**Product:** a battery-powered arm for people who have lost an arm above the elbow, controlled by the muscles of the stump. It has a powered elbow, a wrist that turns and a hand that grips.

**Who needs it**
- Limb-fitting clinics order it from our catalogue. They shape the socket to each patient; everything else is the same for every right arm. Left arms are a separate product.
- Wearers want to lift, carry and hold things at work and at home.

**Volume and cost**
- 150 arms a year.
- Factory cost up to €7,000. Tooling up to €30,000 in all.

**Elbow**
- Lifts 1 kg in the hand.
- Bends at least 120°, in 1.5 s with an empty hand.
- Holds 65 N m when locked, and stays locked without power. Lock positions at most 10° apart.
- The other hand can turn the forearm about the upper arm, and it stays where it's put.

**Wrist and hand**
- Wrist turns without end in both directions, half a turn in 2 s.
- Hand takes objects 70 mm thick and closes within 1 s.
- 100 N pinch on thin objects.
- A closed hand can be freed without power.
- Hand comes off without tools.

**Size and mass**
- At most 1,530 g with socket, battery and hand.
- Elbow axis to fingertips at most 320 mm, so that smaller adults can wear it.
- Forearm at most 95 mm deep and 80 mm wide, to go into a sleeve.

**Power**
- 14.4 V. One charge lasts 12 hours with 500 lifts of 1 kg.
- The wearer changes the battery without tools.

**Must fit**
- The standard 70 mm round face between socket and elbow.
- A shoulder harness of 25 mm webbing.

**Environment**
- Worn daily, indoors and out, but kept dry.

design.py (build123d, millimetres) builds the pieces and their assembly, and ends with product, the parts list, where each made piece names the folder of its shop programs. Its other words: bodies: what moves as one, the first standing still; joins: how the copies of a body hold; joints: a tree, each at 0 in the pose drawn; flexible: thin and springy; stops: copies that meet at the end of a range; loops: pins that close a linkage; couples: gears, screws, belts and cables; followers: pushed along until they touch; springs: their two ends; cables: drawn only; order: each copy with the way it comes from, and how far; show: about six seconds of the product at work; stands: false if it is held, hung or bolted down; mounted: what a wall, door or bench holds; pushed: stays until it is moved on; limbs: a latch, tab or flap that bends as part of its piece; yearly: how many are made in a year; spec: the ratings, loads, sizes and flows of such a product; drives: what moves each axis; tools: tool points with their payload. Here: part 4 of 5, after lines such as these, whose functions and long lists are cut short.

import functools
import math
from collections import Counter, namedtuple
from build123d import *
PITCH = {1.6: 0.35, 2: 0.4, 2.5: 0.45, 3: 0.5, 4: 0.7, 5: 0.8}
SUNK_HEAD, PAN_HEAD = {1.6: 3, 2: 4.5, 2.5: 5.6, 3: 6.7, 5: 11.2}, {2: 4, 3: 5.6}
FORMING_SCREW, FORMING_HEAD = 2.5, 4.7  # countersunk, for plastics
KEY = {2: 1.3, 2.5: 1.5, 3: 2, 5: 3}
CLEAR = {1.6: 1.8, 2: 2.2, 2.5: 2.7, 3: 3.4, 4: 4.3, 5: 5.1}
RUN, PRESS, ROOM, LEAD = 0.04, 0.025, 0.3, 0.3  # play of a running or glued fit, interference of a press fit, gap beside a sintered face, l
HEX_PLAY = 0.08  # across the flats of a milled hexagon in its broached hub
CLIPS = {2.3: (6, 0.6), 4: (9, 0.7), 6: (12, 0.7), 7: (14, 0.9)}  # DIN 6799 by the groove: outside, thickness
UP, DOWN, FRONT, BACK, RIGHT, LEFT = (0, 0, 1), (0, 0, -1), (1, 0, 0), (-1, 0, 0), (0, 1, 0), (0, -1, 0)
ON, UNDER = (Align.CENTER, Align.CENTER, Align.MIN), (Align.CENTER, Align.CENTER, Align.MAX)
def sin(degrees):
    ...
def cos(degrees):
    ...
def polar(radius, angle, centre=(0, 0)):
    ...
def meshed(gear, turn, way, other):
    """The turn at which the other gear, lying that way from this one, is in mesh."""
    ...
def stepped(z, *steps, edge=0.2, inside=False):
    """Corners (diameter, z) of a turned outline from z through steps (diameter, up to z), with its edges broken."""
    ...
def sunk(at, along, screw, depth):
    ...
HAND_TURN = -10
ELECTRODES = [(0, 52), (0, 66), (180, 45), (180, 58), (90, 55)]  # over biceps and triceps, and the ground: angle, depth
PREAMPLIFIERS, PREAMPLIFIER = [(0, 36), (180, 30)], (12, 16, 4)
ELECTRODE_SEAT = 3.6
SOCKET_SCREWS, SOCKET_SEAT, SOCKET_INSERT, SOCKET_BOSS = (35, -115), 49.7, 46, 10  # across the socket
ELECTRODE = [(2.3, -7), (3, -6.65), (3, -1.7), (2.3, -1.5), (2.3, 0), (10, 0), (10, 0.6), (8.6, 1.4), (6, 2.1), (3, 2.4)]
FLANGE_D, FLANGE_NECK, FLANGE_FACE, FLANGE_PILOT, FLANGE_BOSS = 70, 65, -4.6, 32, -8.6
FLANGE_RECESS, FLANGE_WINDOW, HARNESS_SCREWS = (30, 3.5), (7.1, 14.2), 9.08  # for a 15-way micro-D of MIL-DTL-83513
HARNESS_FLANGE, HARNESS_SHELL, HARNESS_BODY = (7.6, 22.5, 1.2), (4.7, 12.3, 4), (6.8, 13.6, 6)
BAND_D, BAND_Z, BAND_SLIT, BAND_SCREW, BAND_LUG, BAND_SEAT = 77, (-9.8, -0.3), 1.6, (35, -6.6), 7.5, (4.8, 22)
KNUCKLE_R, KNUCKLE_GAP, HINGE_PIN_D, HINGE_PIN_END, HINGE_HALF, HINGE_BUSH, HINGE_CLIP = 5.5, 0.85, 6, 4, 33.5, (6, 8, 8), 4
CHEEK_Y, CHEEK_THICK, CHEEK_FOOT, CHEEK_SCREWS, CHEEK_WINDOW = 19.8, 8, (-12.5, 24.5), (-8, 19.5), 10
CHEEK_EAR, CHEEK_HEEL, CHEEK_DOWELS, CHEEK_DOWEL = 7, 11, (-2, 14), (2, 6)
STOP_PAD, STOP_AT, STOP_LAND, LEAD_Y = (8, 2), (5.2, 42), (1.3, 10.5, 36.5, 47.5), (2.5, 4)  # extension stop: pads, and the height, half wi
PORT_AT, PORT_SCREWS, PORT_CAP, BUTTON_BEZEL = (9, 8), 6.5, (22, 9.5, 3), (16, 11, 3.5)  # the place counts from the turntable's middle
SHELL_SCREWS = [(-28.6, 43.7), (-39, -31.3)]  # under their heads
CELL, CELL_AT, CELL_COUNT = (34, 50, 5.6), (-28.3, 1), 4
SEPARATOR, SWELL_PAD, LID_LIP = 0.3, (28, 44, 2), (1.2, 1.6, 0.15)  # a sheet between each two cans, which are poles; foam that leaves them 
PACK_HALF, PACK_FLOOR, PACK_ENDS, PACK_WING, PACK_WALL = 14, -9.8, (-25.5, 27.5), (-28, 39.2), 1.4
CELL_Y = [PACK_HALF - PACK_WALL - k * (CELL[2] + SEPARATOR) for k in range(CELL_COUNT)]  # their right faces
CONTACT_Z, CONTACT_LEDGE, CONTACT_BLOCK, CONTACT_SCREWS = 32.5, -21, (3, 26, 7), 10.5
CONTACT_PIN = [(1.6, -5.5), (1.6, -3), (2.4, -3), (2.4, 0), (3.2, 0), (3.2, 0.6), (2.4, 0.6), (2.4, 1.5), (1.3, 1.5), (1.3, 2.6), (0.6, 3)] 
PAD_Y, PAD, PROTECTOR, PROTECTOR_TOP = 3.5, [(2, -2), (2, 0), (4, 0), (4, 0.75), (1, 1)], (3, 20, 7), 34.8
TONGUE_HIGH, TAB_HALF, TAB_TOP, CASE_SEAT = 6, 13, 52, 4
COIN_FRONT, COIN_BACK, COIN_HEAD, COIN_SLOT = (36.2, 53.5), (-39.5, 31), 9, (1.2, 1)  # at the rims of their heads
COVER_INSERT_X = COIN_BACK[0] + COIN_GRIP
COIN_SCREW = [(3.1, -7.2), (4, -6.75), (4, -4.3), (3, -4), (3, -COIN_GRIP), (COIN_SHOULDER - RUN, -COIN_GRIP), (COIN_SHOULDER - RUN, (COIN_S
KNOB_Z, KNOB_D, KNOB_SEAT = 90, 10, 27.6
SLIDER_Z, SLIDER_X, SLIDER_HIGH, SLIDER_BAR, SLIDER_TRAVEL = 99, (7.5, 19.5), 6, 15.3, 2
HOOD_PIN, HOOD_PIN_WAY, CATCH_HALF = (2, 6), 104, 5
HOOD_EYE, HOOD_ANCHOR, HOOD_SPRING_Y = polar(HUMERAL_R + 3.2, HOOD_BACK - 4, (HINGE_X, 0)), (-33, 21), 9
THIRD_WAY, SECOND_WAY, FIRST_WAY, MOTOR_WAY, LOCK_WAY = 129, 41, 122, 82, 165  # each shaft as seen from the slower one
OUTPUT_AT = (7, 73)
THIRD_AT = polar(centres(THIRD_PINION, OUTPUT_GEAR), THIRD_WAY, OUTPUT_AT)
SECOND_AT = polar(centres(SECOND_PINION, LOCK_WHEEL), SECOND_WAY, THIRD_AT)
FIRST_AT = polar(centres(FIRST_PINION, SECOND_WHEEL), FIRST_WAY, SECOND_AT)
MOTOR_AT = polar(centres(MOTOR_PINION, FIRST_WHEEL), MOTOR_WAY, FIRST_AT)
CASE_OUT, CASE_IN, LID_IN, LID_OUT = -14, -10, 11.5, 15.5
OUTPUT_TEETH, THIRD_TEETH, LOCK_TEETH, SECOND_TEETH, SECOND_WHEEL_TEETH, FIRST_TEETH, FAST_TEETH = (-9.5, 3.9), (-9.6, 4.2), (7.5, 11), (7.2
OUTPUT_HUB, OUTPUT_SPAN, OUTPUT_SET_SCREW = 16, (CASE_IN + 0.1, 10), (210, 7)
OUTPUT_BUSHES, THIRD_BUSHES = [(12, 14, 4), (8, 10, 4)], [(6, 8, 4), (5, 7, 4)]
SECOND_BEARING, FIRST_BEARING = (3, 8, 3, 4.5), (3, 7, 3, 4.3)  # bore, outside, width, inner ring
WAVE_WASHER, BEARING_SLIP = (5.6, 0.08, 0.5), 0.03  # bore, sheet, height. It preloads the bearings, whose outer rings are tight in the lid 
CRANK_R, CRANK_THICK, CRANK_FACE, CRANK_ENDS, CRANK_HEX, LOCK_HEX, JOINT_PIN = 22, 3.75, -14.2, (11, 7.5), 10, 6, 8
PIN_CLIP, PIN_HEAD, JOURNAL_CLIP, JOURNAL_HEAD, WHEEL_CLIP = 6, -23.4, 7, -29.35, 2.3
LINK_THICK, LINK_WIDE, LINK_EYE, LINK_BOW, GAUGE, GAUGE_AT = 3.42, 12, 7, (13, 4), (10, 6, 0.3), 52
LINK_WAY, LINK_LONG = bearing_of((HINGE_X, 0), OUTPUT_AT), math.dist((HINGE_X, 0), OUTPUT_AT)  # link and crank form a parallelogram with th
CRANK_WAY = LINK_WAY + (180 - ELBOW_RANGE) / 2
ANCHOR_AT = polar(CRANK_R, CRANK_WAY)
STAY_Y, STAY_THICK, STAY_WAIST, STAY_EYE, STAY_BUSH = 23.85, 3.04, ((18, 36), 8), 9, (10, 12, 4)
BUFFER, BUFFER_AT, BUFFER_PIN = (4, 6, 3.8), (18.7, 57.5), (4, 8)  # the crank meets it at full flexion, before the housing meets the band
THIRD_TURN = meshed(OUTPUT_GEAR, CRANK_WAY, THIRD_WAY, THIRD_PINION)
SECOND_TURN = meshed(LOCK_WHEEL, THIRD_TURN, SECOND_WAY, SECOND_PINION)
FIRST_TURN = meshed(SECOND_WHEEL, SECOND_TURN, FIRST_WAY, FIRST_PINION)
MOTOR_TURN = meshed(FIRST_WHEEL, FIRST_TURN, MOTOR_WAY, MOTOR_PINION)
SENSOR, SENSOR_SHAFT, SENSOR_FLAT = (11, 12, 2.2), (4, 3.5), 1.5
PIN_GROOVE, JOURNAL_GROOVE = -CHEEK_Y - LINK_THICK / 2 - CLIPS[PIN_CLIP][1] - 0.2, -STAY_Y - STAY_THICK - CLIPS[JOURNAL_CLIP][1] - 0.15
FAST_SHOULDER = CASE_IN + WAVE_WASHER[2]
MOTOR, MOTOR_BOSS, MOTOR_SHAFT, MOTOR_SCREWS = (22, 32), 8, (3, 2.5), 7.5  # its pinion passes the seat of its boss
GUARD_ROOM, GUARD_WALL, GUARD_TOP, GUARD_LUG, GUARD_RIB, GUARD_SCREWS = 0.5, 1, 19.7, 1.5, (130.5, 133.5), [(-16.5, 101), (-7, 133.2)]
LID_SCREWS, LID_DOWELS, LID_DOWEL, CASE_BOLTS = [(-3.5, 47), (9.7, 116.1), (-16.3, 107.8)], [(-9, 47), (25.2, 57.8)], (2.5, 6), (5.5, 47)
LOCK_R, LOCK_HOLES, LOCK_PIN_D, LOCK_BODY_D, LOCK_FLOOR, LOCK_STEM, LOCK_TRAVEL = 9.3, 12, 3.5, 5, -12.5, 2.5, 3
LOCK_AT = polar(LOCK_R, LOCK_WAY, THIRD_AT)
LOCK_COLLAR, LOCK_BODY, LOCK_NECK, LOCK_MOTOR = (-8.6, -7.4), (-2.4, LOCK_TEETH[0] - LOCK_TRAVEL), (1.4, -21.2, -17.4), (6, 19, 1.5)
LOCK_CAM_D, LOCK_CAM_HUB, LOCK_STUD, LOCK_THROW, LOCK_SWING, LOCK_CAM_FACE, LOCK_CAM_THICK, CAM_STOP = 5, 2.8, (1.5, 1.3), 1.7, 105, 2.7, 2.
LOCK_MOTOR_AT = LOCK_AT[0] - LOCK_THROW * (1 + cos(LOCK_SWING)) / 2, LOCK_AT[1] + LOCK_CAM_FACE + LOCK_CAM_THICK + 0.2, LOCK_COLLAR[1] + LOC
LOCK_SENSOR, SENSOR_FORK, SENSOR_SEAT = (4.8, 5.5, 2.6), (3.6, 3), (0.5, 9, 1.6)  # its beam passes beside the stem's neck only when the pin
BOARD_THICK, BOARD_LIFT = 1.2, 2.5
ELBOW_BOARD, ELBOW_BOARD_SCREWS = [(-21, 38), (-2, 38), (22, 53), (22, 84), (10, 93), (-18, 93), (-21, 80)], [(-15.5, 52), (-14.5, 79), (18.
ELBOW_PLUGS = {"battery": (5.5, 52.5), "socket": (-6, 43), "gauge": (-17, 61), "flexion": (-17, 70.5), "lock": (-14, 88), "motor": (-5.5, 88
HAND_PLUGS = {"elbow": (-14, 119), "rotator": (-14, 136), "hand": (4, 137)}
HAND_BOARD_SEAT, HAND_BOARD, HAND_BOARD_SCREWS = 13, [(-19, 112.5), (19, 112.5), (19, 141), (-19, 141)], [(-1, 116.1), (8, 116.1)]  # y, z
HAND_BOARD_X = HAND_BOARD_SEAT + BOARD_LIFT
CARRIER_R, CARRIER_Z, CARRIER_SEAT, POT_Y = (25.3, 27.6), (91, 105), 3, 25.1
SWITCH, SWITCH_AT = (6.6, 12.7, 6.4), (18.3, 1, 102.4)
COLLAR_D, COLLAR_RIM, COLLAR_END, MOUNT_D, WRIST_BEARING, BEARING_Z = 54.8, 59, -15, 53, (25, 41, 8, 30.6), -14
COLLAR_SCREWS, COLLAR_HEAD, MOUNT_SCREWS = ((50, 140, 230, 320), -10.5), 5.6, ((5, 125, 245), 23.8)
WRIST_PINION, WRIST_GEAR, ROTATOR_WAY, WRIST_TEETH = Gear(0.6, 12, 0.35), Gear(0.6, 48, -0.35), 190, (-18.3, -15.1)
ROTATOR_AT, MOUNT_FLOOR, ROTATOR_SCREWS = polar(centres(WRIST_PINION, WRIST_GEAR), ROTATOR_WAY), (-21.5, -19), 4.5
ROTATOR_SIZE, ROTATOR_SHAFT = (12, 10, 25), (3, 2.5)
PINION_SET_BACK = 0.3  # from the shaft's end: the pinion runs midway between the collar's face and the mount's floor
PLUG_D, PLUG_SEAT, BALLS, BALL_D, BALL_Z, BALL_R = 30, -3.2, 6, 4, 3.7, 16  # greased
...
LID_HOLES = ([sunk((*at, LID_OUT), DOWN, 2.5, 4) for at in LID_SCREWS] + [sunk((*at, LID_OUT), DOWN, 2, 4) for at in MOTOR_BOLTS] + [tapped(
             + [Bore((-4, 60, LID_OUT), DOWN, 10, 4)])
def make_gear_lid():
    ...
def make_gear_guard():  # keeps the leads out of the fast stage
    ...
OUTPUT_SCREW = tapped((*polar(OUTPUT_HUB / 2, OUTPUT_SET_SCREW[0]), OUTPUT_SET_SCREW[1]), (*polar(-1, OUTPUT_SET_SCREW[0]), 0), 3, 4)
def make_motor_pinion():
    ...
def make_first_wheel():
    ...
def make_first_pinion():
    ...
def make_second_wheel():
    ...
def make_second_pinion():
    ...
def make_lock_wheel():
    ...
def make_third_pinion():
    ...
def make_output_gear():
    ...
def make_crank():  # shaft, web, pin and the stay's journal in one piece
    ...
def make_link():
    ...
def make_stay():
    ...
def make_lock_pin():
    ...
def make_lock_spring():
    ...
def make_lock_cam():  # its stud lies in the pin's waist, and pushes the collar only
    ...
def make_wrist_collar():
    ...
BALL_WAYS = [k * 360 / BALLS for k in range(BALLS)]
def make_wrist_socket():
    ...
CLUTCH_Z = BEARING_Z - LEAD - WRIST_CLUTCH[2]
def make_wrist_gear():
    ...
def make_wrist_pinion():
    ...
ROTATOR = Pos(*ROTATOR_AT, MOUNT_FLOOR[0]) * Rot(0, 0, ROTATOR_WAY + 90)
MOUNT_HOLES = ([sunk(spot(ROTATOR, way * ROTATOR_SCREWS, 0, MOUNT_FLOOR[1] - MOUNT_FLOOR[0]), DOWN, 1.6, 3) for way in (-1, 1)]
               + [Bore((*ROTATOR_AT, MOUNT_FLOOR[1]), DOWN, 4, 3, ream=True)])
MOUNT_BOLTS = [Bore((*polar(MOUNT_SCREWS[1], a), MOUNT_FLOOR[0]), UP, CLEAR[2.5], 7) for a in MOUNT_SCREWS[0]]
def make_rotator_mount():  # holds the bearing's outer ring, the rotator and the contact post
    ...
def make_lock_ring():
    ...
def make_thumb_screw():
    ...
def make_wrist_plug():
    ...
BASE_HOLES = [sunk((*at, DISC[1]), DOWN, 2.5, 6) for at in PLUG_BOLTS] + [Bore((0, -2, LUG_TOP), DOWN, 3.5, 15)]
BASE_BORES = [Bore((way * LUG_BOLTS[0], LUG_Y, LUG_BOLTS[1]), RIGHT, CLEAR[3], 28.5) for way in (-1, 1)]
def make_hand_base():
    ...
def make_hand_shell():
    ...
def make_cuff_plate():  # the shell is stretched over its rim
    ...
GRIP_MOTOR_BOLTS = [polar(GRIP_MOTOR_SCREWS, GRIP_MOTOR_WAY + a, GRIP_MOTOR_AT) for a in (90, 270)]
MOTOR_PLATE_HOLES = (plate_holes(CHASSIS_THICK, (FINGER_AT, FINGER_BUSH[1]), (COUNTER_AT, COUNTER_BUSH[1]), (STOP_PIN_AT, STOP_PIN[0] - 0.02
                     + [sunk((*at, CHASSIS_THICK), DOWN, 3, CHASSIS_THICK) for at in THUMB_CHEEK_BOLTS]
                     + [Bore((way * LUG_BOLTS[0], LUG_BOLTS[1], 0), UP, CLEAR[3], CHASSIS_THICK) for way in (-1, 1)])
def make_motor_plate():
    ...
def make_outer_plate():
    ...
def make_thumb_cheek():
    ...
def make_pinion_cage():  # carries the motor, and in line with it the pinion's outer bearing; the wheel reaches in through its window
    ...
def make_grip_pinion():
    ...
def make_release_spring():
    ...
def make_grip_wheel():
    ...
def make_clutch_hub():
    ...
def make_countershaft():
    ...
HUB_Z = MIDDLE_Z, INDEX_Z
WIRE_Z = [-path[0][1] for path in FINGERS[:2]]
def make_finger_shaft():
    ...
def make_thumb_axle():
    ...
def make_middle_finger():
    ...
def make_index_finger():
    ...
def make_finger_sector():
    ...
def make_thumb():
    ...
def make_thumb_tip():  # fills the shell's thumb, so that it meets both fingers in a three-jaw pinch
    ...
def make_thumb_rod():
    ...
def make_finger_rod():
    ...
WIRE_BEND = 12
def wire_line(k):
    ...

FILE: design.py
def finger_wire(k):
    with BuildPart() as wire:
        with BuildLine():
            FilletPolyline(*wire_line(k), radius=WIRE_BEND)
        with BuildSketch(Plane(origin=wire_line(k)[0], z_dir=RIGHT)):
            Circle(FINGER_WIRE / 2)
        sweep()
    return wire.part


def make_little_finger():
    return finger_wire(0)


def make_ring_finger():
    return finger_wire(1)


# ---- Bought parts
def turned(outside, inside=None):
    with BuildPart() as part:
        revolve(half_section(outside, inside))
    return part.part


def sleeve(bore, outside, length):
    return turned(stepped(0, (outside, length), edge=0.1), stepped(0, (bore, length), edge=0.1, inside=True))


def rings(bore, outside, width, inner):
    """A ball bearing's outer and inner ring."""
    return sleeve(inner + 0.1, outside, width), sleeve(bore, inner, width)


def tracked_rings(bore, outside, width, inner):
    """The same with the row of balls, which holds the two together, as a bead on the inner one."""
    bead = lambda play: [(inner + play, 0), (inner + play, 0.3 * width), (inner + 1 + play, 0.4 * width), (inner + 1 + play, 0.6 * width), (inner + play, 0.7 * width), (inner + play, width)]
    return turned([(outside, 0), (outside, width)], bead(0.1)), turned(bead(0), [(bore, 0), (bore, width)])


def wave_washer(seat):
    """Three waves, at its working height."""
    bore, sheet, high = WAVE_WASHER
    rim = lambda d: Edge.make_spline([(*polar(d / 2, a), (high - sheet) * (1 + cos(3 * a)) / 2) for a in range(0, 360, 10)], periodic=True)
    with BuildPart() as washer:
        extrude(Face.make_surface_from_curves(rim(bore), rim(seat - 0.2)), amount=sheet, dir=UP)
    return washer.part


def insert(d, length):
    return turned([(d + 1, -length), (d + 1, 0)], [(d, -length), (d, 0)])


def dowel(d, length):
    return turned(stepped(0, (d, length), edge=d / 10))


def spring_pin(d, length):
    """As it sits in its drilled hole."""
    with BuildPart() as pin:
        revolve(half_section(stepped(0, (d, length)), [(0.6 * d, 0), (0.6 * d, length)]))
        Box(0.12 * d, d, length, align=(Align.CENTER, Align.MAX, Align.MIN), mode=Mode.SUBTRACT)
    return pin.part


def screw(d, length, head, key=0):
    """A screw with a hexagon socket, or with a cross recess if no key is named."""
    with BuildPart() as part:
        revolve(half_section([(0.8 * d, -length), (d, 0.1 * d - length), *head]))
        with BuildSketch(Plane.XY.offset(head[-1][1])):
            if key:
                RegularPolygon(key / 2, 6, major_radius=False)
            else:
                Rectangle(d, d / 4)
                Rectangle(d / 4, d)
        extrude(amount=-0.4 * d, mode=Mode.SUBTRACT)
    return part.part


def sunk_screw(d, length):
    return screw(d, length, [(d, (d - SUNK_HEAD[d]) / 2), (SUNK_HEAD[d], 0)], KEY[d] if d > 1.6 else 0)


def sunk_forming_screw(length):
    return screw(FORMING_SCREW, length, [(FORMING_SCREW, (FORMING_SCREW - FORMING_HEAD) / 2), (FORMING_HEAD, 0)])


def cap_screw(d, length, head, key):
    return screw(d, length, [(d, 0), (head, 0), (head, 0.9 * d), (head - 0.2 * d, d)], key)


def pan_screw(length, d=2):
    return screw(d, length, [(d, 0), (PAN_HEAD[d], 0), (PAN_HEAD[d], 0.35 * d), (0.58 * PAN_HEAD[d], 0.8 * d)])


def e_clip(groove):
    """It opens toward x."""
    outside, thick = CLIPS[groove]
    with BuildPart() as clip:
        with BuildSketch():
            Circle(outside / 2)
            Circle(groove / 2, mode=Mode.SUBTRACT)
            Rectangle(outside, 0.85 * groove, align=(Align.MIN, Align.CENTER), mode=Mode.SUBTRACT)
        extrude(amount=thick)
    return clip.part


EXTERNAL_CIRCLIP_T = 1  # ring thickness
EXTERNAL_CIRCLIP_LUG = 3.3  # height of the lugs, across the ring
EXTERNAL_CIRCLIP_B = 1.8  # ring's width opposite the gap
EXTERNAL_CIRCLIP_HOLE = 1.7  # plier holes
EXTERNAL_CIRCLIP_WIDE = 3.4  # width of a lug, along the ring
EXTERNAL_CIRCLIP_GROOVE = 11.5  # groove diameter
EXTERNAL_CIRCLIP_GAP = 3.3  # gap between the lugs, fitted


def make_external_circlip_ring():
    inner = EXTERNAL_CIRCLIP_GROOVE / 2  # it sits on the groove's floor
    across = EXTERNAL_CIRCLIP_GAP / 2 + EXTERNAL_CIRCLIP_WIDE / 2  # from the middle to a plier hole
    with BuildPart() as ring:
        with BuildSketch() as flat:
            with Locations((0, 0.2 * EXTERNAL_CIRCLIP_B)):
                Circle(inner + 0.8 * EXTERNAL_CIRCLIP_B)  # off centre: the ring thins towards its lugs
            with Locations((-across, -0.6 * inner), (across, -0.6 * inner)):
                Rectangle(EXTERNAL_CIRCLIP_WIDE, inner + EXTERNAL_CIRCLIP_LUG, align=(Align.CENTER, Align.MAX))
            Circle(inner + EXTERNAL_CIRCLIP_LUG, mode=Mode.INTERSECT)
            Circle(inner, mode=Mode.SUBTRACT)
            Rectangle(EXTERNAL_CIRCLIP_GAP, inner + 2 * EXTERNAL_CIRCLIP_LUG, align=(Align.CENTER, Align.MAX), mode=Mode.SUBTRACT)
            fillet(flat.vertices(), 0.15 * EXTERNAL_CIRCLIP_B)
            down = math.sqrt((inner + EXTERNAL_CIRCLIP_LUG - EXTERNAL_CIRCLIP_HOLE) ** 2 - across**2)
            with Locations((-across, -down), (across, -down)):
                Circle(EXTERNAL_CIRCLIP_HOLE / 2, mode=Mode.SUBTRACT)  # for the pliers
        extrude(amount=EXTERNAL_CIRCLIP_T)
    return ring.part


def make_nut():
    with BuildPart() as nut:
        extrude(hexagon(5.5), amount=2.4)
        Cylinder(1.5, 9, mode=Mode.SUBTRACT)
    return nut.part


def harness_half(way):
    """Flange and body of a micro-D, from its mating face."""
    with BuildPart() as half:
        with BuildSketch():
            RectangleRounded(*HARNESS_FLANGE[:2], 1)
            with GridLocations(0, 2 * HARNESS_SCREWS, 1, 2):
                Circle(CLEAR[2] / 2, mode=Mode.SUBTRACT)
        extrude(amount=way * HARNESS_FLANGE[2])
        with BuildSketch():
            RectangleRounded(*HARNESS_BODY[:2], 2)
        extrude(amount=way * (HARNESS_FLANGE[2] + HARNESS_BODY[2]))
    return half.part


def make_harness_socket():
    with BuildPart() as socket:
        add(harness_half(1))
        Box(*HARNESS_SHELL, align=ON, mode=Mode.SUBTRACT)
    return socket.part


def make_harness_plug():
    with BuildPart() as plug:
        add(harness_half(-1))
        Box(*[size - RUN for size in HARNESS_SHELL], align=ON)
    return plug.part

PORT_HOLES = [sunk((way * PORT_SCREWS, 0, 0), DOWN, 1.6, 1) for way in (-1, 1)]


def make_data_port():
    with BuildPart() as port:
        extrude(port_flange(), amount=-1)
        Box(7, 7, 5, align=UNDER)
        Box(5, 5, 3, align=UNDER, mode=Mode.SUBTRACT)
        drilled(*PORT_HOLES)
    return port.part


def make_lock_sensor():
    """A slotted photo-interrupter, lying flat with its fork toward x."""
    with BuildPart() as sensor:
        Box(*LOCK_SENSOR, align=(Align.MAX, Align.CENTER, Align.MAX))
        Box(*SENSOR_FORK, LOCK_SENSOR[2], align=(Align.MAX, Align.CENTER, Align.MAX), mode=Mode.SUBTRACT)
    return sensor.part


def make_lock_button():
    with BuildPart() as button:
        Cylinder(2.5, BUTTON_BEZEL[2] + 4.6, align=ON)
        fillet(button.edges().group_by(Axis.Z)[-1], 0.8)
        Box(6, 6, 3.5, align=UNDER)
    return button.part


def motor_case(size, boss, screws, count, shaft, end):
    """A motor with threads round the boss on its face; its brush cap is thinner."""
    with BuildPart() as case:
        revolve(half_section(stepped(-size[1], (end, 5 - size[1]), (size[0], 0), (boss[0] - RUN, boss[1]), edge=0.3)))
        Cylinder(shaft / 2 + 0.02, 8, mode=Mode.SUBTRACT)
        with PolarLocations(screws, count):
            Cylinder(1, 7, mode=Mode.SUBTRACT)
    return case.part


def motor_threads(screws, count):
    return [{"male": False, "d": 2, "pitch": 0.4, "from": [*polar(screws, a), 0], "to": [*polar(screws, a), -3.5]} for a in range(0, 360, 360 // count)]


def d_shaft(d, flat, length, start=1.6):
    with BuildPart() as shaft:
        add(rod(Pos(), d, -4, length))
        add(block((-3, 3), (flat - d / 2, 3), (start, length)), mode=Mode.SUBTRACT)
    return shaft.part


def make_rotator():
    with BuildPart() as motor:
        Box(*ROTATOR_SIZE[:2], 9, align=UNDER)
        with BuildSketch():
            Circle(ROTATOR_SIZE[0] / 2)
            Rectangle(*ROTATOR_SIZE[:2], mode=Mode.INTERSECT)
        extrude(amount=-ROTATOR_SIZE[2])
        Cylinder(2, 0.8, align=ON)
        Cylinder(ROTATOR_SHAFT[0] / 2 + 0.03, 8, mode=Mode.SUBTRACT)
        with GridLocations(2 * ROTATOR_SCREWS, 0, 2, 1):
            Cylinder(0.8, 5, mode=Mode.SUBTRACT)
    return motor.part


def make_potentiometer():
    with BuildPart() as body:
        Box(*SENSOR, align=ON)
        Cylinder(3.02, 9, mode=Mode.SUBTRACT)
    return body.part


def make_potentiometer_rotor():
    with BuildPart() as rotor:
        Cylinder(3, SENSOR[2] - 0.1, align=ON)
        extrude(d_shape(*SENSOR_SHAFT), amount=SENSOR[2], mode=Mode.SUBTRACT)
    return rotor.part


def slide_switch(size):
    """Its lever points down, and slides along y."""
    with BuildPart() as body:
        Box(*size, align=ON)
        Box(2.1, 2 + SLIDER_TRAVEL, 2.05, align=ON, mode=Mode.SUBTRACT)
    return body.part


def make_switch_lever():
    with BuildPart() as lever:
        with Locations((0, -SLIDER_TRAVEL / 2, 2)):
            Box(2, 2, 4.7, align=UNDER)
    return lever.part


def in_hole(hole, place=Pos(), lift=0):
    """The place of a screw whose head lies in the mouth of that hole."""
    return place * facing(hole.at, -Vector(hole.along)) * Pos(0, 0, lift - (0.05 if hole.sink else 0))


def in_sinks(holes, place, screw=None):
    return [in_hole(hole, place) for hole in holes if hole.sink and not hole.ream and hole.d == CLEAR.get(screw, hole.d)]


# ---- Places that several copies share
FLIP = Rot(180, 0, 0)
GEARBOX, GRIP = ARM * side(), HAND * side()
CONTACTS = ELBOW * Plane(origin=(CONTACT_LEDGE, 0, CONTACT_Z), x_dir=RIGHT, z_dir=BACK).location
BANDS = [TURNTABLE * Rot(0, 0, turn) for turn in (0, 180)]
PORT, BUTTON = ELBOW * port_place(-1), ELBOW * port_place(1)
LINK = ELBOW * side(ANCHOR_AT, -CHEEK_Y - LINK_THICK / 2, LINK_WAY)
CRANK = GEARBOX * Pos(*OUTPUT_AT) * Rot(0, 0, CRANK_WAY)
STAY = GEARBOX * Pos(0, 0, -STAY_Y - STAY_THICK)
KNOBS = [ARM * Rot(0, 0, turn) * side((0, KNOB_Z)) for turn in (0, 180)]
POTENTIOMETERS = [GEARBOX * Pos(*OUTPUT_AT, LID_OUT), *[knob * Pos(0, 0, POT_Y) for knob in KNOBS]]
LOCK_DRIVE = GEARBOX * Pos(*LOCK_MOTOR_AT) * Rot(90, 0, -LOCK_SWING)
HAND_BOARD_PLACE = ARM * Plane(origin=(HAND_BOARD_X, 0, 0), x_dir=RIGHT, z_dir=FRONT).location
WRIST_PINION_TURN = meshed(WRIST_GEAR, HAND_TURN, ROTATOR_WAY, WRIST_PINION)
GRIP_DRIVE = GRIP * Pos(*GRIP_MOTOR_AT, GRIP_MOTOR_Z)
SWITCHES = [ARM * Pos(*SWITCH_AT), HAND * Pos(*HAND_SWITCH_AT, LUG_TOP)]


def shaft(at, turn=0, z=0, frame=GEARBOX):
    return frame * Pos(*at, z) * Rot(0, 0, turn)


if __name__ == "__main__":
    electrode, nut, band, cheek, coin_screw, knob, cap = make_electrode(), make_nut(), make_clamp_band(), make_humeral_cheek(), make_coin_screw(), make_gain_knob(), make_slider_cap()
    potentiometer, wiper, lever, separator, hinge_bush = make_potentiometer(), make_potentiometer_rotor(), make_switch_lever(), make_cell_separator(), make_hinge_bush()
    second_rings, first_rings, wrist_rings, walls = tracked_rings(*SECOND_BEARING), rings(*FIRST_BEARING), rings(*WRIST_BEARING), (FAST_SHOULDER - BALL_SEAT_DEPTH, LID_IN)
    assembly = Compound(children=[
        TURNTABLE * make_outer_socket(),  # Outer socket-1
        TURNTABLE * make_inner_socket(),  # Inner socket-1
        *[TURNTABLE * place * Pos(0, 0, SOCKET_INSERT) * insert(4, 6) for place in SOCKET_SIDES],  # Socket insert
        *[TURNTABLE * place * Pos(0, 0, SOCKET_SEAT) * screw(4, 8, [(4, 0), (7.6, 0), (7.6, 0.4), (6.4, 1.3), (3.1, 2.2)], 2.5) for place in SOCKET_SIDES],  # Socket screw
        *[TURNTABLE * cup_wall(*at) * Pos(0, 0, -ELECTRODE_SEAT) * FLIP * electrode for at in ELECTRODES],  # Electrode
        *[TURNTABLE * cup_wall(*at) * nut for at in ELECTRODES],  # Electrode nut
        *[TURNTABLE * cup_wall(*at) * Box(*PREAMPLIFIER, align=ON) for at in PREAMPLIFIERS],  # Preamplifier
        TURNTABLE * make_lamination_ring(),  # Lamination ring-1
        *[place * sunk_forming_screw(20) for place in in_sinks(RING_HOLES, TURNTABLE)],  # Ring screw
        TURNTABLE * make_friction_liner(),  # Friction liner-1
        *[place * band for place in BANDS],  # Clamp band
        *[place * facing((BAND_SCREW[0], -BAND_LUG, BAND_SCREW[1]), LEFT) * cap_screw(2.5, 12, 4.5, 2) for place in BANDS],  # Friction screw
        TURNTABLE * make_elbow_flange(),  # Elbow flange-1
        *[place * sunk_screw(3, 10) for place in in_sinks(FLANGE_BORES, TURNTABLE, 3)],  # Flange screw
        *[place * sunk_forming_screw(10) for place in in_sinks(FLANGE_BORES, TURNTABLE, FORMING_SCREW)],  # Housing screw
        TURNTABLE * Pos(0, 0, FLANGE_BOSS - HARNESS_FLANGE[2]) * make_harness_socket(),  # Harness socket-1
        TURNTABLE * Pos(0, 0, FLANGE_BOSS - HARNESS_FLANGE[2]) * make_harness_plug(),  # Harness plug-1
        *[in_hole(hole, TURNTABLE, 2 * HARNESS_FLANGE[2]) * pan_screw(8) for hole in FLANGE_BORES if hole.tap],  # Harness screw
        ELBOW * make_humeral_housing(),  # Humeral housing-1
        ELBOW * HOOD_PIN_PLACE * dowel(*HOOD_PIN),  # Hood pin-1
        *[ELBOW * side(left=y) * cheek for y in (CHEEK_Y, -CHEEK_Y)],  # Humeral cheek
        *[ELBOW * side(left=y - CHEEK_THICK / 2) * hinge_bush for y in (CHEEK_Y, -CHEEK_Y)],  # Hinge bush
        *[in_hole(hole, TURNTABLE, 0.05 - CHEEK_DOWEL[1] / 2) * dowel(*CHEEK_DOWEL) for hole in FLANGE_DOWELS],  # Cheek dowel
        ELBOW * side(ANCHOR_AT, -CHEEK_Y - CHEEK_THICK / 2) * turned(stepped(0, (JOINT_PIN, CHEEK_THICK), edge=LEAD)),  # Anchor pin-1
        ELBOW * make_rear_shell(),  # Rear shell-1
        *[ELBOW * facing((x, 0, z), BACK) * pan_screw(8) for x, z in SHELL_SCREWS],  # Shell screw
        ELBOW * HUMERAL_FACE.location * make_humeral_plate(),  # Hinge plate-1
        *[place * sunk_screw(1.6, 6) for place in in_sinks(PLATE_HOLES, ELBOW * HUMERAL_FACE.location)],  # Plate screw
        PORT * make_data_port(),  # Data port-1
        *[place * sunk_screw(1.6, 4) for place in in_sinks(PORT_HOLES, PORT)],  # Port screw
        PORT * make_port_cap(),  # Port cap-1
        BUTTON * make_button_bezel(),  # Button bezel-1
        BUTTON * Pos(0, 0, -4) * make_lock_button(),  # Lock button-1
        CONTACTS * make_contact_block(),  # Contact block-1
        *[CONTACTS * Pos(way * PAD_Y, 0, CONTACT_BLOCK[0]) * turned(CONTACT_PIN) for way in (-1, 1)],  # Battery contact
        *[CONTACTS * Pos(way * CONTACT_SCREWS, 0, CONTACT_BLOCK[0]) * pan_screw(8) for way in (-1, 1)],  # Contact screw
        ELBOW * make_battery_case(),  # Battery case-1
        ELBOW * make_battery_lid(),  # Battery lid-1
        *[ELBOW * side(CELL_AT, -y) * Box(*CELL, align=ON) for y in CELL_Y],  # Cell
        *[ELBOW * side(CELL_AT, CELL[2] - y) * separator for y in CELL_Y[:-1]],  # Cell separator
        ELBOW * side(CELL_AT, PACK_HALF - PACK_WALL - SWELL_PAD[2]) * make_swell_pad(),  # Swell pad-1
        ELBOW * Pos(PACK_WING[0] + PAD[0][1], 0, PROTECTOR_TOP) * Box(*PROTECTOR, align=(Align.MAX, Align.CENTER, Align.MAX)),  # Cell protector-1
        *[ELBOW * facing((PACK_WING[0], way * PAD_Y, CONTACT_Z), FRONT) * turned(PAD) for way in (-1, 1)],  # Battery pad
        LINK * make_link(),  # Link-1
        LINK * Pos(GAUGE_AT, LINK_BOW[1]) * Box(*GAUGE, align=UNDER),  # Strain gauge-1
        STAY * make_stay(),  # Stay-1
        STAY * Pos(*OUTPUT_AT) * sleeve(*STAY_BUSH),  # Stay bush-1
        ARM * make_forearm_housing(),  # Forearm housing-1
        ELBOW * make_elbow_hood(),  # Elbow hood-1
        ARM * facing((HOOD_EYE[0], HOOD_SPRING_Y, HOOD_EYE[1]), (cos(HOOD_PULL), 0, sin(HOOD_PULL))) * make_hood_spring(),  # Hood spring-1
        ARM * make_hinge_leaf(),  # Hinge leaf-1
        ELBOW * side() * make_hinge_pin(),  # Hinge pin-1
        ELBOW * side(left=HINGE_GROOVE + 0.025, turn=180) * e_clip(HINGE_CLIP),  # Hinge clip-1
        *[place * sunk_screw(1.6, 5) for place in in_sinks(HOUSING_BORES, ARM)],  # Leaf screw
        *[ELBOW * pad * turned([(STOP_PAD[0] - 1.3, -STOP_PAD[1]), (STOP_PAD[0], 0)]) for pad in STOP_PADS],  # Extension pad
        *[place * sunk_screw(3, 8) for place in in_sinks(LEAF_BORES, ARM)],  # Leaf bolt
        *[place * Pos(0, 0, CASE_SEAT) * cap_screw(3, 10, 5.5, 2.5) for place in [ARM * bolt for bolt in CASE_BOLT_PLACES]],  # Case bolt
        ARM * facing((COVER_INSERT_X, 0, COIN_BACK[1]), BACK) * insert(4, 6),  # Cover insert-1
        GEARBOX * make_gear_case(),  # Gear case-1
        GEARBOX * make_gear_lid(),  # Gear lid-1
        *[shaft(at, z=LID_IN - LID_DOWEL[1] / 2) * dowel(*LID_DOWEL) for at in LID_DOWELS],  # Lid dowel
        *[place * sunk_screw(2.5, 8) for place in in_sinks(LID_HOLES, GEARBOX, 2.5)],  # Lid screw
        shaft(OUTPUT_AT, z=CASE_OUT) * sleeve(*OUTPUT_BUSHES[0]),  # Crank bush-1
        shaft(OUTPUT_AT, z=LID_IN) * sleeve(*OUTPUT_BUSHES[1]),  # Output bush-1
        shaft(THIRD_AT, z=CASE_OUT) * sleeve(*THIRD_BUSHES[0]),  # Pinion bush-1
        shaft(THIRD_AT, z=LID_IN) * sleeve(*THIRD_BUSHES[1]),  # Lock wheel bush-1
        *[shaft(SECOND_AT, z=z) * second_rings[0] for z in walls],  # Second bearing outer ring
        *[shaft(SECOND_AT, z=z) * second_rings[1] for z in walls],  # Second bearing inner ring
        *[shaft(FIRST_AT, z=z) * first_rings[0] for z in walls],  # First bearing outer ring
        *[shaft(FIRST_AT, z=z) * first_rings[1] for z in walls],  # First bearing inner ring
        shaft(SECOND_AT, z=CASE_IN - BALL_SEAT_DEPTH) * wave_washer(SECOND_BEARING[1]),  # Second wave washer-1
        shaft(FIRST_AT, z=CASE_IN - BALL_SEAT_DEPTH) * wave_washer(FIRST_BEARING[1]),  # First wave washer-1
        shaft(MOTOR_AT, MOTOR_WAY, LID_IN) * motor_case(MOTOR, (MOTOR_BOSS, 1.5), MOTOR_SCREWS, len(MOTOR_BOLTS), MOTOR_SHAFT[0], 21),  # Elbow motor-1
        shaft(MOTOR_AT, MOTOR_TURN, LID_IN) * d_shaft(*MOTOR_SHAFT, FAST_TEETH[1] - LID_IN),  # Elbow motor shaft-1
        *[place * sunk_screw(2, 6) for place in in_sinks(LID_HOLES, GEARBOX, 2)],  # Elbow motor screw
        shaft(MOTOR_AT, MOTOR_TURN) * make_motor_pinion(),  # Motor pinion-1
        shaft(FIRST_AT, FIRST_TURN) * make_first_wheel(),  # First wheel-1
        shaft(FIRST_AT, FIRST_TURN + 90, FAST_TEETH[1] + 0.025) * e_clip(WHEEL_CLIP),  # Wheel clip-1
        GEARBOX * make_gear_guard(),  # Gear guard-1
        *[shaft(at, z=LID_OUT + GUARD_LUG) * pan_screw(5) for at in GUARD_SCREWS],  # Guard screw
        shaft(FIRST_AT, FIRST_TURN) * make_first_pinion(),  # First pinion-1
        shaft(SECOND_AT, SECOND_TURN) * make_second_wheel(),  # Second wheel-1
        shaft(SECOND_AT, SECOND_TURN) * make_second_pinion(),  # Second pinion-1
        shaft(THIRD_AT, THIRD_TURN) * make_lock_wheel(),  # Lock wheel-1
        shaft(THIRD_AT, THIRD_TURN) * make_third_pinion(),  # Third pinion-1
        CRANK * make_output_gear(),  # Output gear-1
        in_hole(OUTPUT_SCREW, CRANK, (CRANK_HEX - HEX_PLAY - OUTPUT_HUB) / 2 + 3) * screw(3, 3, [(3, 0)], 1.5),  # Output screw-1
        CRANK * make_crank(),  # Crank-1
        CRANK * Pos(CRANK_R, 0, PIN_GROOVE + 0.025) * Rot(0, 0, 180) * e_clip(PIN_CLIP),  # Link clip-1
        CRANK * Pos(0, 0, JOURNAL_GROOVE + 0.025) * Rot(0, 0, 180) * e_clip(JOURNAL_CLIP),  # Stay clip-1
        shaft(BUFFER_AT, z=CASE_IN - BUFFER_PIN[1]) * dowel(*BUFFER_PIN),  # Buffer pin-1
        shaft(BUFFER_AT, z=CASE_OUT - BUFFER[2]) * sleeve(*BUFFER),  # Flexion buffer-1
        shaft(LOCK_AT) * make_lock_pin(),  # Lock pin-1
        shaft(LOCK_AT, z=LOCK_FLOOR) * make_lock_spring(),  # Lock spring-1
        LOCK_DRIVE * Pos(0, 0, 0.2) * make_lock_cam(),  # Lock cam-1
        LOCK_DRIVE * turned([(LOCK_MOTOR[0] - 0.02, -LOCK_MOTOR[1]), (LOCK_MOTOR[0] - 0.02, 0)], [(0, -LOCK_MOTOR[1]), (0, -3), (LOCK_MOTOR[2] + 0.04, -3), (LOCK_MOTOR[2] + 0.04, 0)]),  # Lock motor-1
        LOCK_DRIVE * Pos(0, 0, -3) * dowel(LOCK_MOTOR[2], 5.6),  # Lock motor shaft-1
        in_hole(LOCK_SET_SCREW, GEARBOX, CASE_OUT - LOCK_MOTOR_AT[2] + LOCK_MOTOR[0] / 2 + 4) * screw(2, 4, [(2, 0)], 0.9),  # Lock motor screw-1
        GEARBOX * facing(CAM_STOP_SEAT.at, FRONT) * spring_pin(*CAM_STOP),  # Cam stop-1
        shaft(LOCK_AT, z=CASE_OUT + SENSOR_SEAT[0]) * make_lock_sensor(),  # Lock sensor-1
        *[place * potentiometer for place in POTENTIOMETERS],  # Potentiometer
        *[place * Rot(0, 0, turn) * wiper for place, turn in zip(POTENTIOMETERS, (CRANK_WAY, 0, 0))],  # Potentiometer rotor
        GEARBOX * Pos(0, 0, LID_OUT + BOARD_LIFT) * make_elbow_board(),  # Elbow board-1
        *[place * sleeve(CLEAR[2], 4, BOARD_LIFT) for place in [shaft(at, z=LID_OUT) for at in ELBOW_BOARD_SCREWS] + [HAND_BOARD_PLACE * Pos(*at, -BOARD_LIFT) for at in HAND_BOARD_SCREWS]],  # Board spacer
        *[shaft(at, z=LID_OUT + BOARD_LIFT + BOARD_THICK) * pan_screw(6) for at in ELBOW_BOARD_SCREWS],  # Board screw
        HAND_BOARD_PLACE * make_hand_board(),  # Hand board-1
        ARM * make_control_carrier(),  # Control carrier-1
        *[HAND_BOARD_PLACE * Pos(*at, BOARD_THICK + CARRIER_SEAT) * pan_screw(12) for at in HAND_BOARD_SCREWS],  # Carrier screw
        ARM * make_power_slider(),  # Power slider-1
        *[ARM * Pos(0, 0, SLIDER_Z) * Rot(turn, 0, 0) * Pos(0, 0, -SLIDER_Z) * cap for turn in (0, 180)],  # Slider cap
        SWITCHES[0] * slide_switch(SWITCH),  # Power switch-1
        SWITCHES[0] * lever,  # Power switch lever-1
        *[place * Pos(0, 0, KNOB_SEAT) * knob for place in KNOBS],  # Gain knob
        ARM * make_forearm_cover(),  # Forearm cover-1
        *[ARM * facing((x, 0, z), way) * coin_screw for (x, z), way in ((COIN_FRONT, FRONT), (COIN_BACK, BACK))],  # Cover screw
        WRIST * make_wrist_collar(),  # Wrist collar-1
        *[place * screw(3, 6, [(3, (3 - COLLAR_HEAD) / 2), (COLLAR_HEAD, 0)]) for place in in_sinks(COVER_BORES, ARM)],  # Collar screw
        WRIST * Pos(0, 0, BEARING_Z) * wrist_rings[0],  # Wrist bearing outer ring-1
        WRIST * Pos(0, 0, BEARING_Z) * wrist_rings[1],  # Wrist bearing inner ring-1
        WRIST * make_rotator_mount(),  # Rotator mount-1
        *[in_hole(hole, WRIST) * cap_screw(2.5, 12, 4.5, 2) for hole in MOUNT_BOLTS],  # Mount screw
        WRIST * ROTATOR * make_rotator(),  # Rotator-1
        shaft(ROTATOR_AT, WRIST_PINION_TURN, MOUNT_FLOOR[0], WRIST) * d_shaft(*ROTATOR_SHAFT, WRIST_TEETH[1] - MOUNT_FLOOR[0]),  # Rotator shaft-1
        *[place * sunk_screw(1.6, 4) for place in in_sinks(MOUNT_HOLES, WRIST, 1.6)],  # Rotator screw
        shaft(ROTATOR_AT, WRIST_PINION_TURN, -PINION_SET_BACK, WRIST) * make_wrist_pinion(),  # Wrist pinion-1
        WRIST * turned([(8, POST_SEAT - 1.2), (8, POST_SEAT), (POST_D - RUN, POST_SEAT), (POST_D - RUN, 3), (POST_D - 1.5, 4)]),  # Contact post-1
        HAND * make_wrist_gear(),  # Wrist gear-1
        HAND * Pos(0, 0, CLUTCH_Z) * sleeve(WRIST_CLUTCH[0] - 2 * RUN, *WRIST_CLUTCH[1:]),  # Wrist clutch-1
        HAND * Pos(0, 0, WRIST_TEETH[0] - CIRCLIP[1]) * make_external_circlip_ring(),  # Wrist circlip-1
        HAND * make_wrist_socket(),  # Wrist socket-1
        *[HAND * Pos(*polar(BALL_R, way), BALL_Z) * Sphere(BALL_D / 2) for way in BALL_WAYS],  # Locking ball
        HAND * make_lock_ring(),  # Lock ring-1
        HAND * radial(KEY_WAY, KEYWAY[1] + 0.2, KEY_Z) * spring_pin(*KEY_PIN),  # Key pin-1
        HAND * radial(THUMB_SCREW_WAY, ROTOR_D / 2 - THUMB_SCREW_SEAT, BALL_Z) * make_thumb_screw(),  # Thumb screw-1
        HAND * make_wrist_plug(),  # Wrist plug-1
        HAND * Pos(0, 0, SLEEVE[0]) * sleeve(POST_D + ROOM, PLUG_BORE[1][0] - RUN, SLEEVE[1] - SLEEVE[0]),  # Contact sleeve-1
        HAND * make_hand_base(),  # Hand base-1
        *[place * sunk_screw(2.5, 10) for place in in_sinks(BASE_HOLES, HAND)],  # Base screw
        *[in_hole(hole, HAND) * pan_screw(30, 3) for hole in BASE_BORES],  # Chassis bolt
        HAND * make_cuff_plate(),  # Cuff plate-1
        SWITCHES[1] * slide_switch(HAND_SWITCH),  # Hand switch-1
        SWITCHES[1] * lever,  # Hand switch lever-1
        GRIP * Pos(0, 0, MOTOR_PLATE_Z) * make_motor_plate(),  # Motor plate-1
        GRIP * Pos(0, 0, OUTER_PLATE_Z) * make_outer_plate(),  # Outer plate-1

        *[shaft(FINGER_AT, 0, z + 0.2, GRIP) * sleeve(*FINGER_BUSH) for z in (MOTOR_PLATE_Z, OUTER_PLATE_Z)],  # Finger bush
        shaft(COUNTER_AT, 0, MOTOR_PLATE_Z + 0.2, GRIP) * sleeve(*COUNTER_BUSH),  # Countershaft bush-1
        shaft(COUNTER_AT, 0, OUTER_PLATE_Z + 0.2, GRIP) * sleeve(*WHEEL_BUSH),  # Grip wheel bush-1
        GRIP * Pos(0, 0, THUMB_CHEEK_Z) * make_thumb_cheek(),  # Thumb cheek-1
        *[place * sunk_screw(3, 8) for place in in_sinks(MOTOR_PLATE_HOLES, GRIP * Pos(0, 0, MOTOR_PLATE_Z))],  # Thumb cheek screw
        shaft(GRIP_MOTOR_AT, GRIP_MOTOR_WAY, frame=GRIP) * make_pinion_cage(),  # Pinion cage-1
        GRIP_DRIVE * Rot(0, 0, GRIP_MOTOR_WAY + 90) * FLIP * motor_case(GRIP_MOTOR, GRIP_MOTOR_BOSS, GRIP_MOTOR_SCREWS, len(GRIP_MOTOR_BOLTS), GRIP_SHAFT[0], 15),  # Grip motor-1
        GRIP_DRIVE * Rot(0, 0, GRIP_MOTOR_TURN) * Rot(0, 180, 0) * d_shaft(*GRIP_SHAFT, GRIP_SHAFT_LONG, GRIP_MOTOR_Z - GRIP_TEETH[1] - RELEASE_TRAVEL),  # Grip motor shaft-1
        *[shaft(at, 0, OUTER_PLATE_Z, GRIP) * FLIP * cap_screw(2, 8, 3.8, 1.5) for at in GRIP_MOTOR_BOLTS],  # Grip motor screw
        shaft(GRIP_MOTOR_AT, GRIP_MOTOR_TURN, frame=GRIP) * make_grip_pinion(),  # Grip pinion-1
        shaft(GRIP_MOTOR_AT, 0, GRIP_TEETH[1], GRIP) * make_release_spring(),  # Release spring-1
        shaft(COUNTER_AT, COUNTER_TURN, frame=GRIP) * make_grip_wheel(),  # Grip wheel-1
        shaft(COUNTER_AT, 0, GRIP_TEETH[0], GRIP) * sleeve(GRIP_CLUTCH[0] - RUN, *GRIP_CLUTCH[1:]),  # Grip clutch-1
        shaft(COUNTER_AT, COUNTER_TURN, frame=GRIP) * make_clutch_hub(),  # Clutch hub-1
        shaft(COUNTER_AT, COUNTER_TURN, frame=GRIP) * make_countershaft(),  # Countershaft-1
        shaft(COUNTER_AT, 270, COUNTER_GROOVE + 0.025, GRIP) * e_clip(COUNTER_CLIP),  # Clutch clip-1
        shaft(FINGER_AT, frame=GRIP) * make_finger_shaft(),  # Finger shaft-1
        GRIP * Pos(0, 0, SECTOR_Z) * make_finger_sector(),  # Finger sector-1
        shaft(FINGER_AT, 0, THUMB_ROD_Z, GRIP) * sleeve(*SECTOR_BUSH),  # Sector bush-1
        GRIP * Pos(0, 0, INDEX_Z) * make_index_finger(),  # Index finger-1
        GRIP * Pos(0, 0, MIDDLE_Z) * make_middle_finger(),  # Middle finger-1
        GRIP * Pos(0, 0, WIRE_Z[1]) * make_ring_finger(),  # Ring finger-1
        GRIP * Pos(0, 0, WIRE_Z[0]) * make_little_finger(),  # Little finger-1
        *[GRIP * facing((*FINGER_AT, z + DIGIT_THICK / 2), FRONT) * Pos(0, 0, -CROSS_PIN[1] / 2) * dowel(*CROSS_PIN) for z in HUB_Z],  # Cross pin
        *[shaft(at, 0, z, GRIP) * dowel(*LEVER_PIN) for at, z in zip(THUMB_ROD_ENDS + FINGER_ROD_ENDS, (THUMB_ROD_Z, THUMB_ROD_Z, FINGER_ROD_Z, FINGER_ROD_Z + ROD_THICK - LEVER_PIN[1]))],  # Lever pin
        GRIP * Pos(0, 0, THUMB_ROD_Z) * make_thumb_rod(),  # Thumb rod-1
        GRIP * Pos(0, 0, FINGER_ROD_Z) * make_finger_rod(),  # Finger rod-1
        shaft(THUMB_AT, frame=GRIP) * make_thumb_axle(),  # Thumb axle-1
        shaft(STOP_PIN_AT, 0, MOTOR_PLATE_Z + CHASSIS_THICK - STOP_PIN[1], GRIP) * dowel(*STOP_PIN),  # Stop pin-1
        GRIP * Pos(0, 0, SECTOR_Z) * make_thumb(),  # Thumb-1
        GRIP * Pos(0, 0, SECTOR_Z) * make_thumb_tip(),  # Thumb tip-1
        shaft(THUMB_AT, 0, THUMB_ROD_Z, GRIP) * sleeve(*THUMB_BUSH),  # Thumb bush-1
        HAND * make_hand_shell(),  # Hand shell-1
    ])


def copies(names):
    """'Pin, Screw 3, Bush-2' stands for Pin-1, Screw-1 to Screw-3, and Bush-2."""
    found = []
    for name in names.split(", "):
        stem, _, count = name.rpartition(" ")
        found += [f"{stem}-{k + 1}" for k in range(int(count))] if count.isdigit() else [name if name[-1].isdigit() else name + "-1"]
    return found


def made(material, finish, names, **more):
    return {name: {"folder": name.lower().replace(" ", "_"), "material": material, "finish": finish, **more} for name in names.split(", ")}


def bought(what, names, **more):
    return {name: {"bought": what, **more} for name in names.split(", ")}


def bush(size, names):  # a stock bush, shortened to the width of its wall
    return bought("wrapped composite bush {} x {} x {}, cut from stock length".format(*size), names, material="mild steel strip with sintered bronze and PTFE lining", finish="tin-plated steel")


def hard_pin(d, length, names):
    return bought(f"hardened dowel pin {d} m6 x {length}, steel, ISO 8734", names, material="hardened steel, 60 HRC", finish="ground steel")


def unit(what, fixed, moving, grams, finish="zinc steel", material="steel", **more):
    return bought(what, fixed, material=material, finish=finish, grams=grams, **more) | bought(what, moving, material=material, finish=finish)


def thread(d, start, end, pitch=None):
    return {"male": True, "d": d, "pitch": pitch or PITCH[d], "from": [0, 0, start], "to": [0, 0, end]}


def forming_screw(head, d, length, names):
    return bought(f"thread-forming {head} screw for plastics {d} x {length}", names, material="steel", finish="zinc steel", threads=[thread(d, 0 if head == "pan" else -0.6 * d, -length, -0.4 * d)])


def joined(how, names, to):
    return [[copy, copies(to)[0], how] for copy in copies(names)]


def hinge(name, on, moves, place, axis=UP, **more):
    return {"name": name, "type": "hinge", "on": on, "moves": moves, "at": spot(place, 0, 0, 0), "axis": heading(place, axis), **more}


def slide(name, on, place, axis, travel, **more):
    return hinge(name, on, name, place, axis, range=[0, travel], **more) | {"type": "slide"}


def gears(follows, drive, driven, driver, between):
    return {"follows": follows, "drive": drive, "ratio": -driver.teeth / driven.teeth, "between": copies(between)}


def put(names, way=None, travel=30, frame=Pos(), **more):
    return {"put": copies(names), **({"from": heading(frame, way), "travel": travel} if way else {}), **more}


def group(name, steps, way=None, travel=30, frame=Pos(), **more):
    return [{"group": name, "steps": steps}, put("Part", way, travel, frame, **more) | {"put": ["@" + name]}]


def along(frame, way, length):
    return [length * part for part in heading(frame, way)]


def wires(d, colours, *runs, beside=RIGHT):
    """Wires side by side along runs of (body, frame, points). At each point they head from the one before to the one after."""
    stops = [(body, Vector(spot(frame, *at))) for body, frame, *points in runs for at in points]
    legs = [(b[1] - a[1]).normalized() for a, b in zip(stops, stops[1:])]
    ways, aside, sides = [(a + b).normalized() for a, b in zip(legs[:1] + legs, legs + legs[-1:])], Vector(beside), []
    for way in ways:
        sides.append(aside := (aside - way * aside.dot(way)).normalized())
    colours = colours.split()
    return [{"d": d, "finish": colour + " plastic", "through": [[body, tuple(at + aside * d * (k - (len(colours) - 1) / 2)), tuple(way)] for (body, at), way, aside in zip(stops, ways, sides)]} for k, colour in enumerate(colours)]


def plug(name):
    """The place of a plug on the elbow board, or on the hand board."""
    board, _, name = name.rpartition(" ")
    return (HAND_BOARD_X + BOARD_THICK + 0.8, *HAND_PLUGS[name]) if board else (ELBOW_PLUGS[name][0], -LID_OUT - BOARD_LIFT - BOARD_THICK - 1, ELBOW_PLUGS[name][1])


def electrode_lead(k, amplifier, *between):
    start, end = cup_wall(*ELECTRODES[k]), cup_wall(*PREAMPLIFIERS[amplifier])
    return wires(0.8, "white", ("socket", TURNTABLE * start, (0, 0, 3.8)), *[("socket", TURNTABLE * cup_wall(*at), (0, 0, lift)) for *at, lift in between], ("socket", TURNTABLE * end, (PREAMPLIFIER[0] / 2, 2 * (k % 2) - 1, 3)))


def service_coil(start):
    """A turn and a quarter of slack inside the lamination ring, which the turntable winds up or lets out."""
    return [(*polar(21 - 1.8 * k, start + 50 * k), -29 + 0.6 * k) for k in range(10)]


BEIGE, SKIN, BLACK = "#edd2b3 paint", "#e0be90 rubber", "black plastic"
POWER, SIGNAL = "red black", "red white black"
ALUMINIUM, STRONG_ALUMINIUM, STEEL, CASE_STEEL = "aluminium 6061-T6", "aluminium 7075-T6", "alloy steel 42CrMo4", "case-hardening steel 16MnCr5"
product = {
    "name": "Myoelectric above-elbow arm",
    "yearly": 150,
    "pieces": {
        **made("PA12", "#595450 paint", "Outer socket"),
        **made("PA12", "white plastic", "Inner socket"),
        **made("PA12", BEIGE, "Humeral housing, Rear shell, Hinge plate, Button bezel, Battery case, Battery lid, Forearm housing, Elbow hood"),
        **made("PA12", "black paint", "Power slider, Cuff plate"),
        **made("PA12", "white plastic", "Contact block, Control carrier, Gear guard, Thumb tip"),
        **made("PA6-GF30", "#edd2b3 plastic", "Forearm cover"),
        **made("silicone", SKIN, "Hand shell"),
        **made("silicone", "#edd2b3 rubber", "Port cap"),
        **made("silicone", "black rubber", "Slider cap, Gain knob"),
        **made("acetal (POM)", "white plastic", "Friction liner"),
        **made("PET", "white plastic", "Cell separator"),
        **made("foam", "black rubber", "Swell pad"),
        **made(STRONG_ALUMINIUM, BEIGE, "Humeral cheek, Hinge leaf"),
        **made(STRONG_ALUMINIUM, "aluminium", "Elbow flange, Gear case, Wrist gear, Index finger, Middle finger, Thumb, Thumb cheek"),
        **made(ALUMINIUM, BEIGE, "Clamp band"),
        **made(ALUMINIUM, "aluminium", "Lamination ring, Gear lid, Rotator mount, Hand base, Motor plate, Outer plate"),
        **made(ALUMINIUM, "#d5dcd8 paint", "Wrist collar"),
        **made("stainless steel 316", "stainless steel", "Electrode", threads=[thread(3, ELECTRODE[2][1], ELECTRODE[0][1])]),
        **made("stainless steel 420", "stainless steel", "Hinge pin"),
        **made("stainless spring steel 301", "stainless steel", "Ring finger, Little finger"),
        **made("wear steel 450 HB", BEIGE, "Stay"),
        **made("wear steel 450 HB", "blackened steel", "Link, Thumb rod, Finger rod"),
        **made(STEEL, "blackened steel", "Cover screw", threads=[thread(4, COIN_SCREW[2][1], COIN_SCREW[0][1])]),
        **made(STEEL, "steel", "Motor pinion, Second wheel, Lock wheel, Crank, Wrist pinion, Clutch hub, Finger shaft, Thumb axle"),
        **made(CASE_STEEL, "steel", "First pinion, Second pinion, Third pinion, Output gear, Wrist socket, Wrist plug, Grip pinion, Grip wheel, Countershaft, Finger sector"),
        **made(CASE_STEEL, "blackened steel", "Lock ring"),
        **made("tool steel O1", "steel", "Lock pin, Hinge bush"),
        **made("spring steel", "steel", "Lock spring, Release spring, Hood spring"),
        **made("brass C360", "brass", "First wheel, Lock cam, Pinion cage"),
        **made("brass C360", "brass", "Thumb screw", threads=[thread(3, THUMB_SCREW[3][1], THUMB_SCREW[1][1])]),
        **made("FR4", "green", "Elbow board, Hand board"),
        # Screws in metal go in with medium threadlocker, but for the cover screws and the thumb screw; the friction screws have a nylon patch
        **bought("ISO4032 M3", "Electrode nut", material="stainless steel 316", finish="stainless steel"),
        **bought("ISO4762 M2.5x12", "Friction screw, Mount screw", finish="zinc steel"),
        **bought("ISO4762 M3x10", "Case bolt"),
        **bought("ISO7045 M3x30", "Chassis bolt", finish="zinc steel"),
        **bought("ISO10642 M3x10", "Flange screw"),
        **bought("ISO10642 M3x8", "Leaf bolt, Thumb cheek screw"),
        **bought("ISO10642 M2.5x10", "Base screw"),
        **bought("ISO10642 M2.5x8", "Lid screw"),
        **bought("countersunk screw DIN 965 M3 x 6", "Collar screw", material="steel", finish="zinc steel", threads=[thread(3, -1.3, -6)]),
        **bought("ISO10642 M2x6", "Elbow motor screw"), **bought("ISO4762 M2x8", "Grip motor screw"),
        **bought("countersunk screw DIN 965 M1.6 x 5", "Leaf screw", material="steel", finish="zinc steel", threads=[thread(1.6, -0.7, -5)]),
        **bought("countersunk screw DIN 965 M1.6 x 4", "Rotator screw", material="steel", finish="zinc steel", threads=[thread(1.6, -0.7, -4)]),
        **bought("ISO7045 M2x8", "Harness screw"), **bought("ISO7045 M2x6", "Board screw"),
        **forming_screw("pan", 2, 8, "Shell screw, Contact screw"), **forming_screw("countersunk", 1.6, 6, "Plate screw"), **forming_screw("countersunk", 1.6, 4, "Port screw"),
        **forming_screw("countersunk", FORMING_SCREW, 20, "Ring screw"), **forming_screw("countersunk", FORMING_SCREW, 10, "Housing screw"),
        **bought("ISO7045 M2x12", "Carrier screw"),
        **bought("ISO7045 M2x5", "Guard screw"),
        **bought("ISO4026 M3x3", "Output screw"),
        **bought(f"DIN6799 {HINGE_CLIP}", "Hinge clip"), **bought(f"DIN6799 {COUNTER_CLIP}", "Clutch clip"), **bought(f"DIN6799 {WHEEL_CLIP}", "Wheel clip"), **bought(f"DIN6799 {PIN_CLIP}", "Link clip"), **bought(f"DIN6799 {JOURNAL_CLIP}", "Stay clip"),
        **bought("ISO4026 M2x4", "Lock motor screw"),
        **bought("INSERT M4x6", "Cover insert, Socket insert"),
        **bought("ISO7380 M4x8", "Socket screw", finish="zinc steel"),
        **bought("cylindrical roller 8 x 8, DIN 5402", "Anchor pin", material="bearing steel 100Cr6", finish="ground steel"),
        **hard_pin(*LEVER_PIN, "Lever pin"), **hard_pin(*CROSS_PIN, "Cross pin"), **hard_pin(*STOP_PIN, "Stop pin"),
        **bought("ISO2338 2.5x6", "Lid dowel"), **bought("ISO2338 2x6", "Cheek dowel, Hood pin"), **bought("ISO2338 4x8", "Buffer pin"),
        **bought("polyurethane tube 6 x 4, 95 Shore A, cut to length", "Flexion buffer", material="TPU", finish="black rubber"),
        **bought("slotted spring pin ISO 8752 2 x 6, heavy duty", "Key pin", material="spring steel", finish="oiled spring steel", flexible=True),
        **bought("slotted spring pin ISO 8752 1.5 x 4, heavy duty", "Cam stop", material="spring steel", finish="oiled spring steel", flexible=True),
        **bought("BALL 4", "Locking ball"),
        **bought("FOOT 8x2", "Extension pad"),
        **bought("BEARING 683", "First bearing outer ring, First bearing inner ring"),
        **bought("ball bearing 693, open, 3 x 8 x 3", "Second bearing outer ring, Second bearing inner ring", material="bearing steel 100Cr6", finish="steel"),
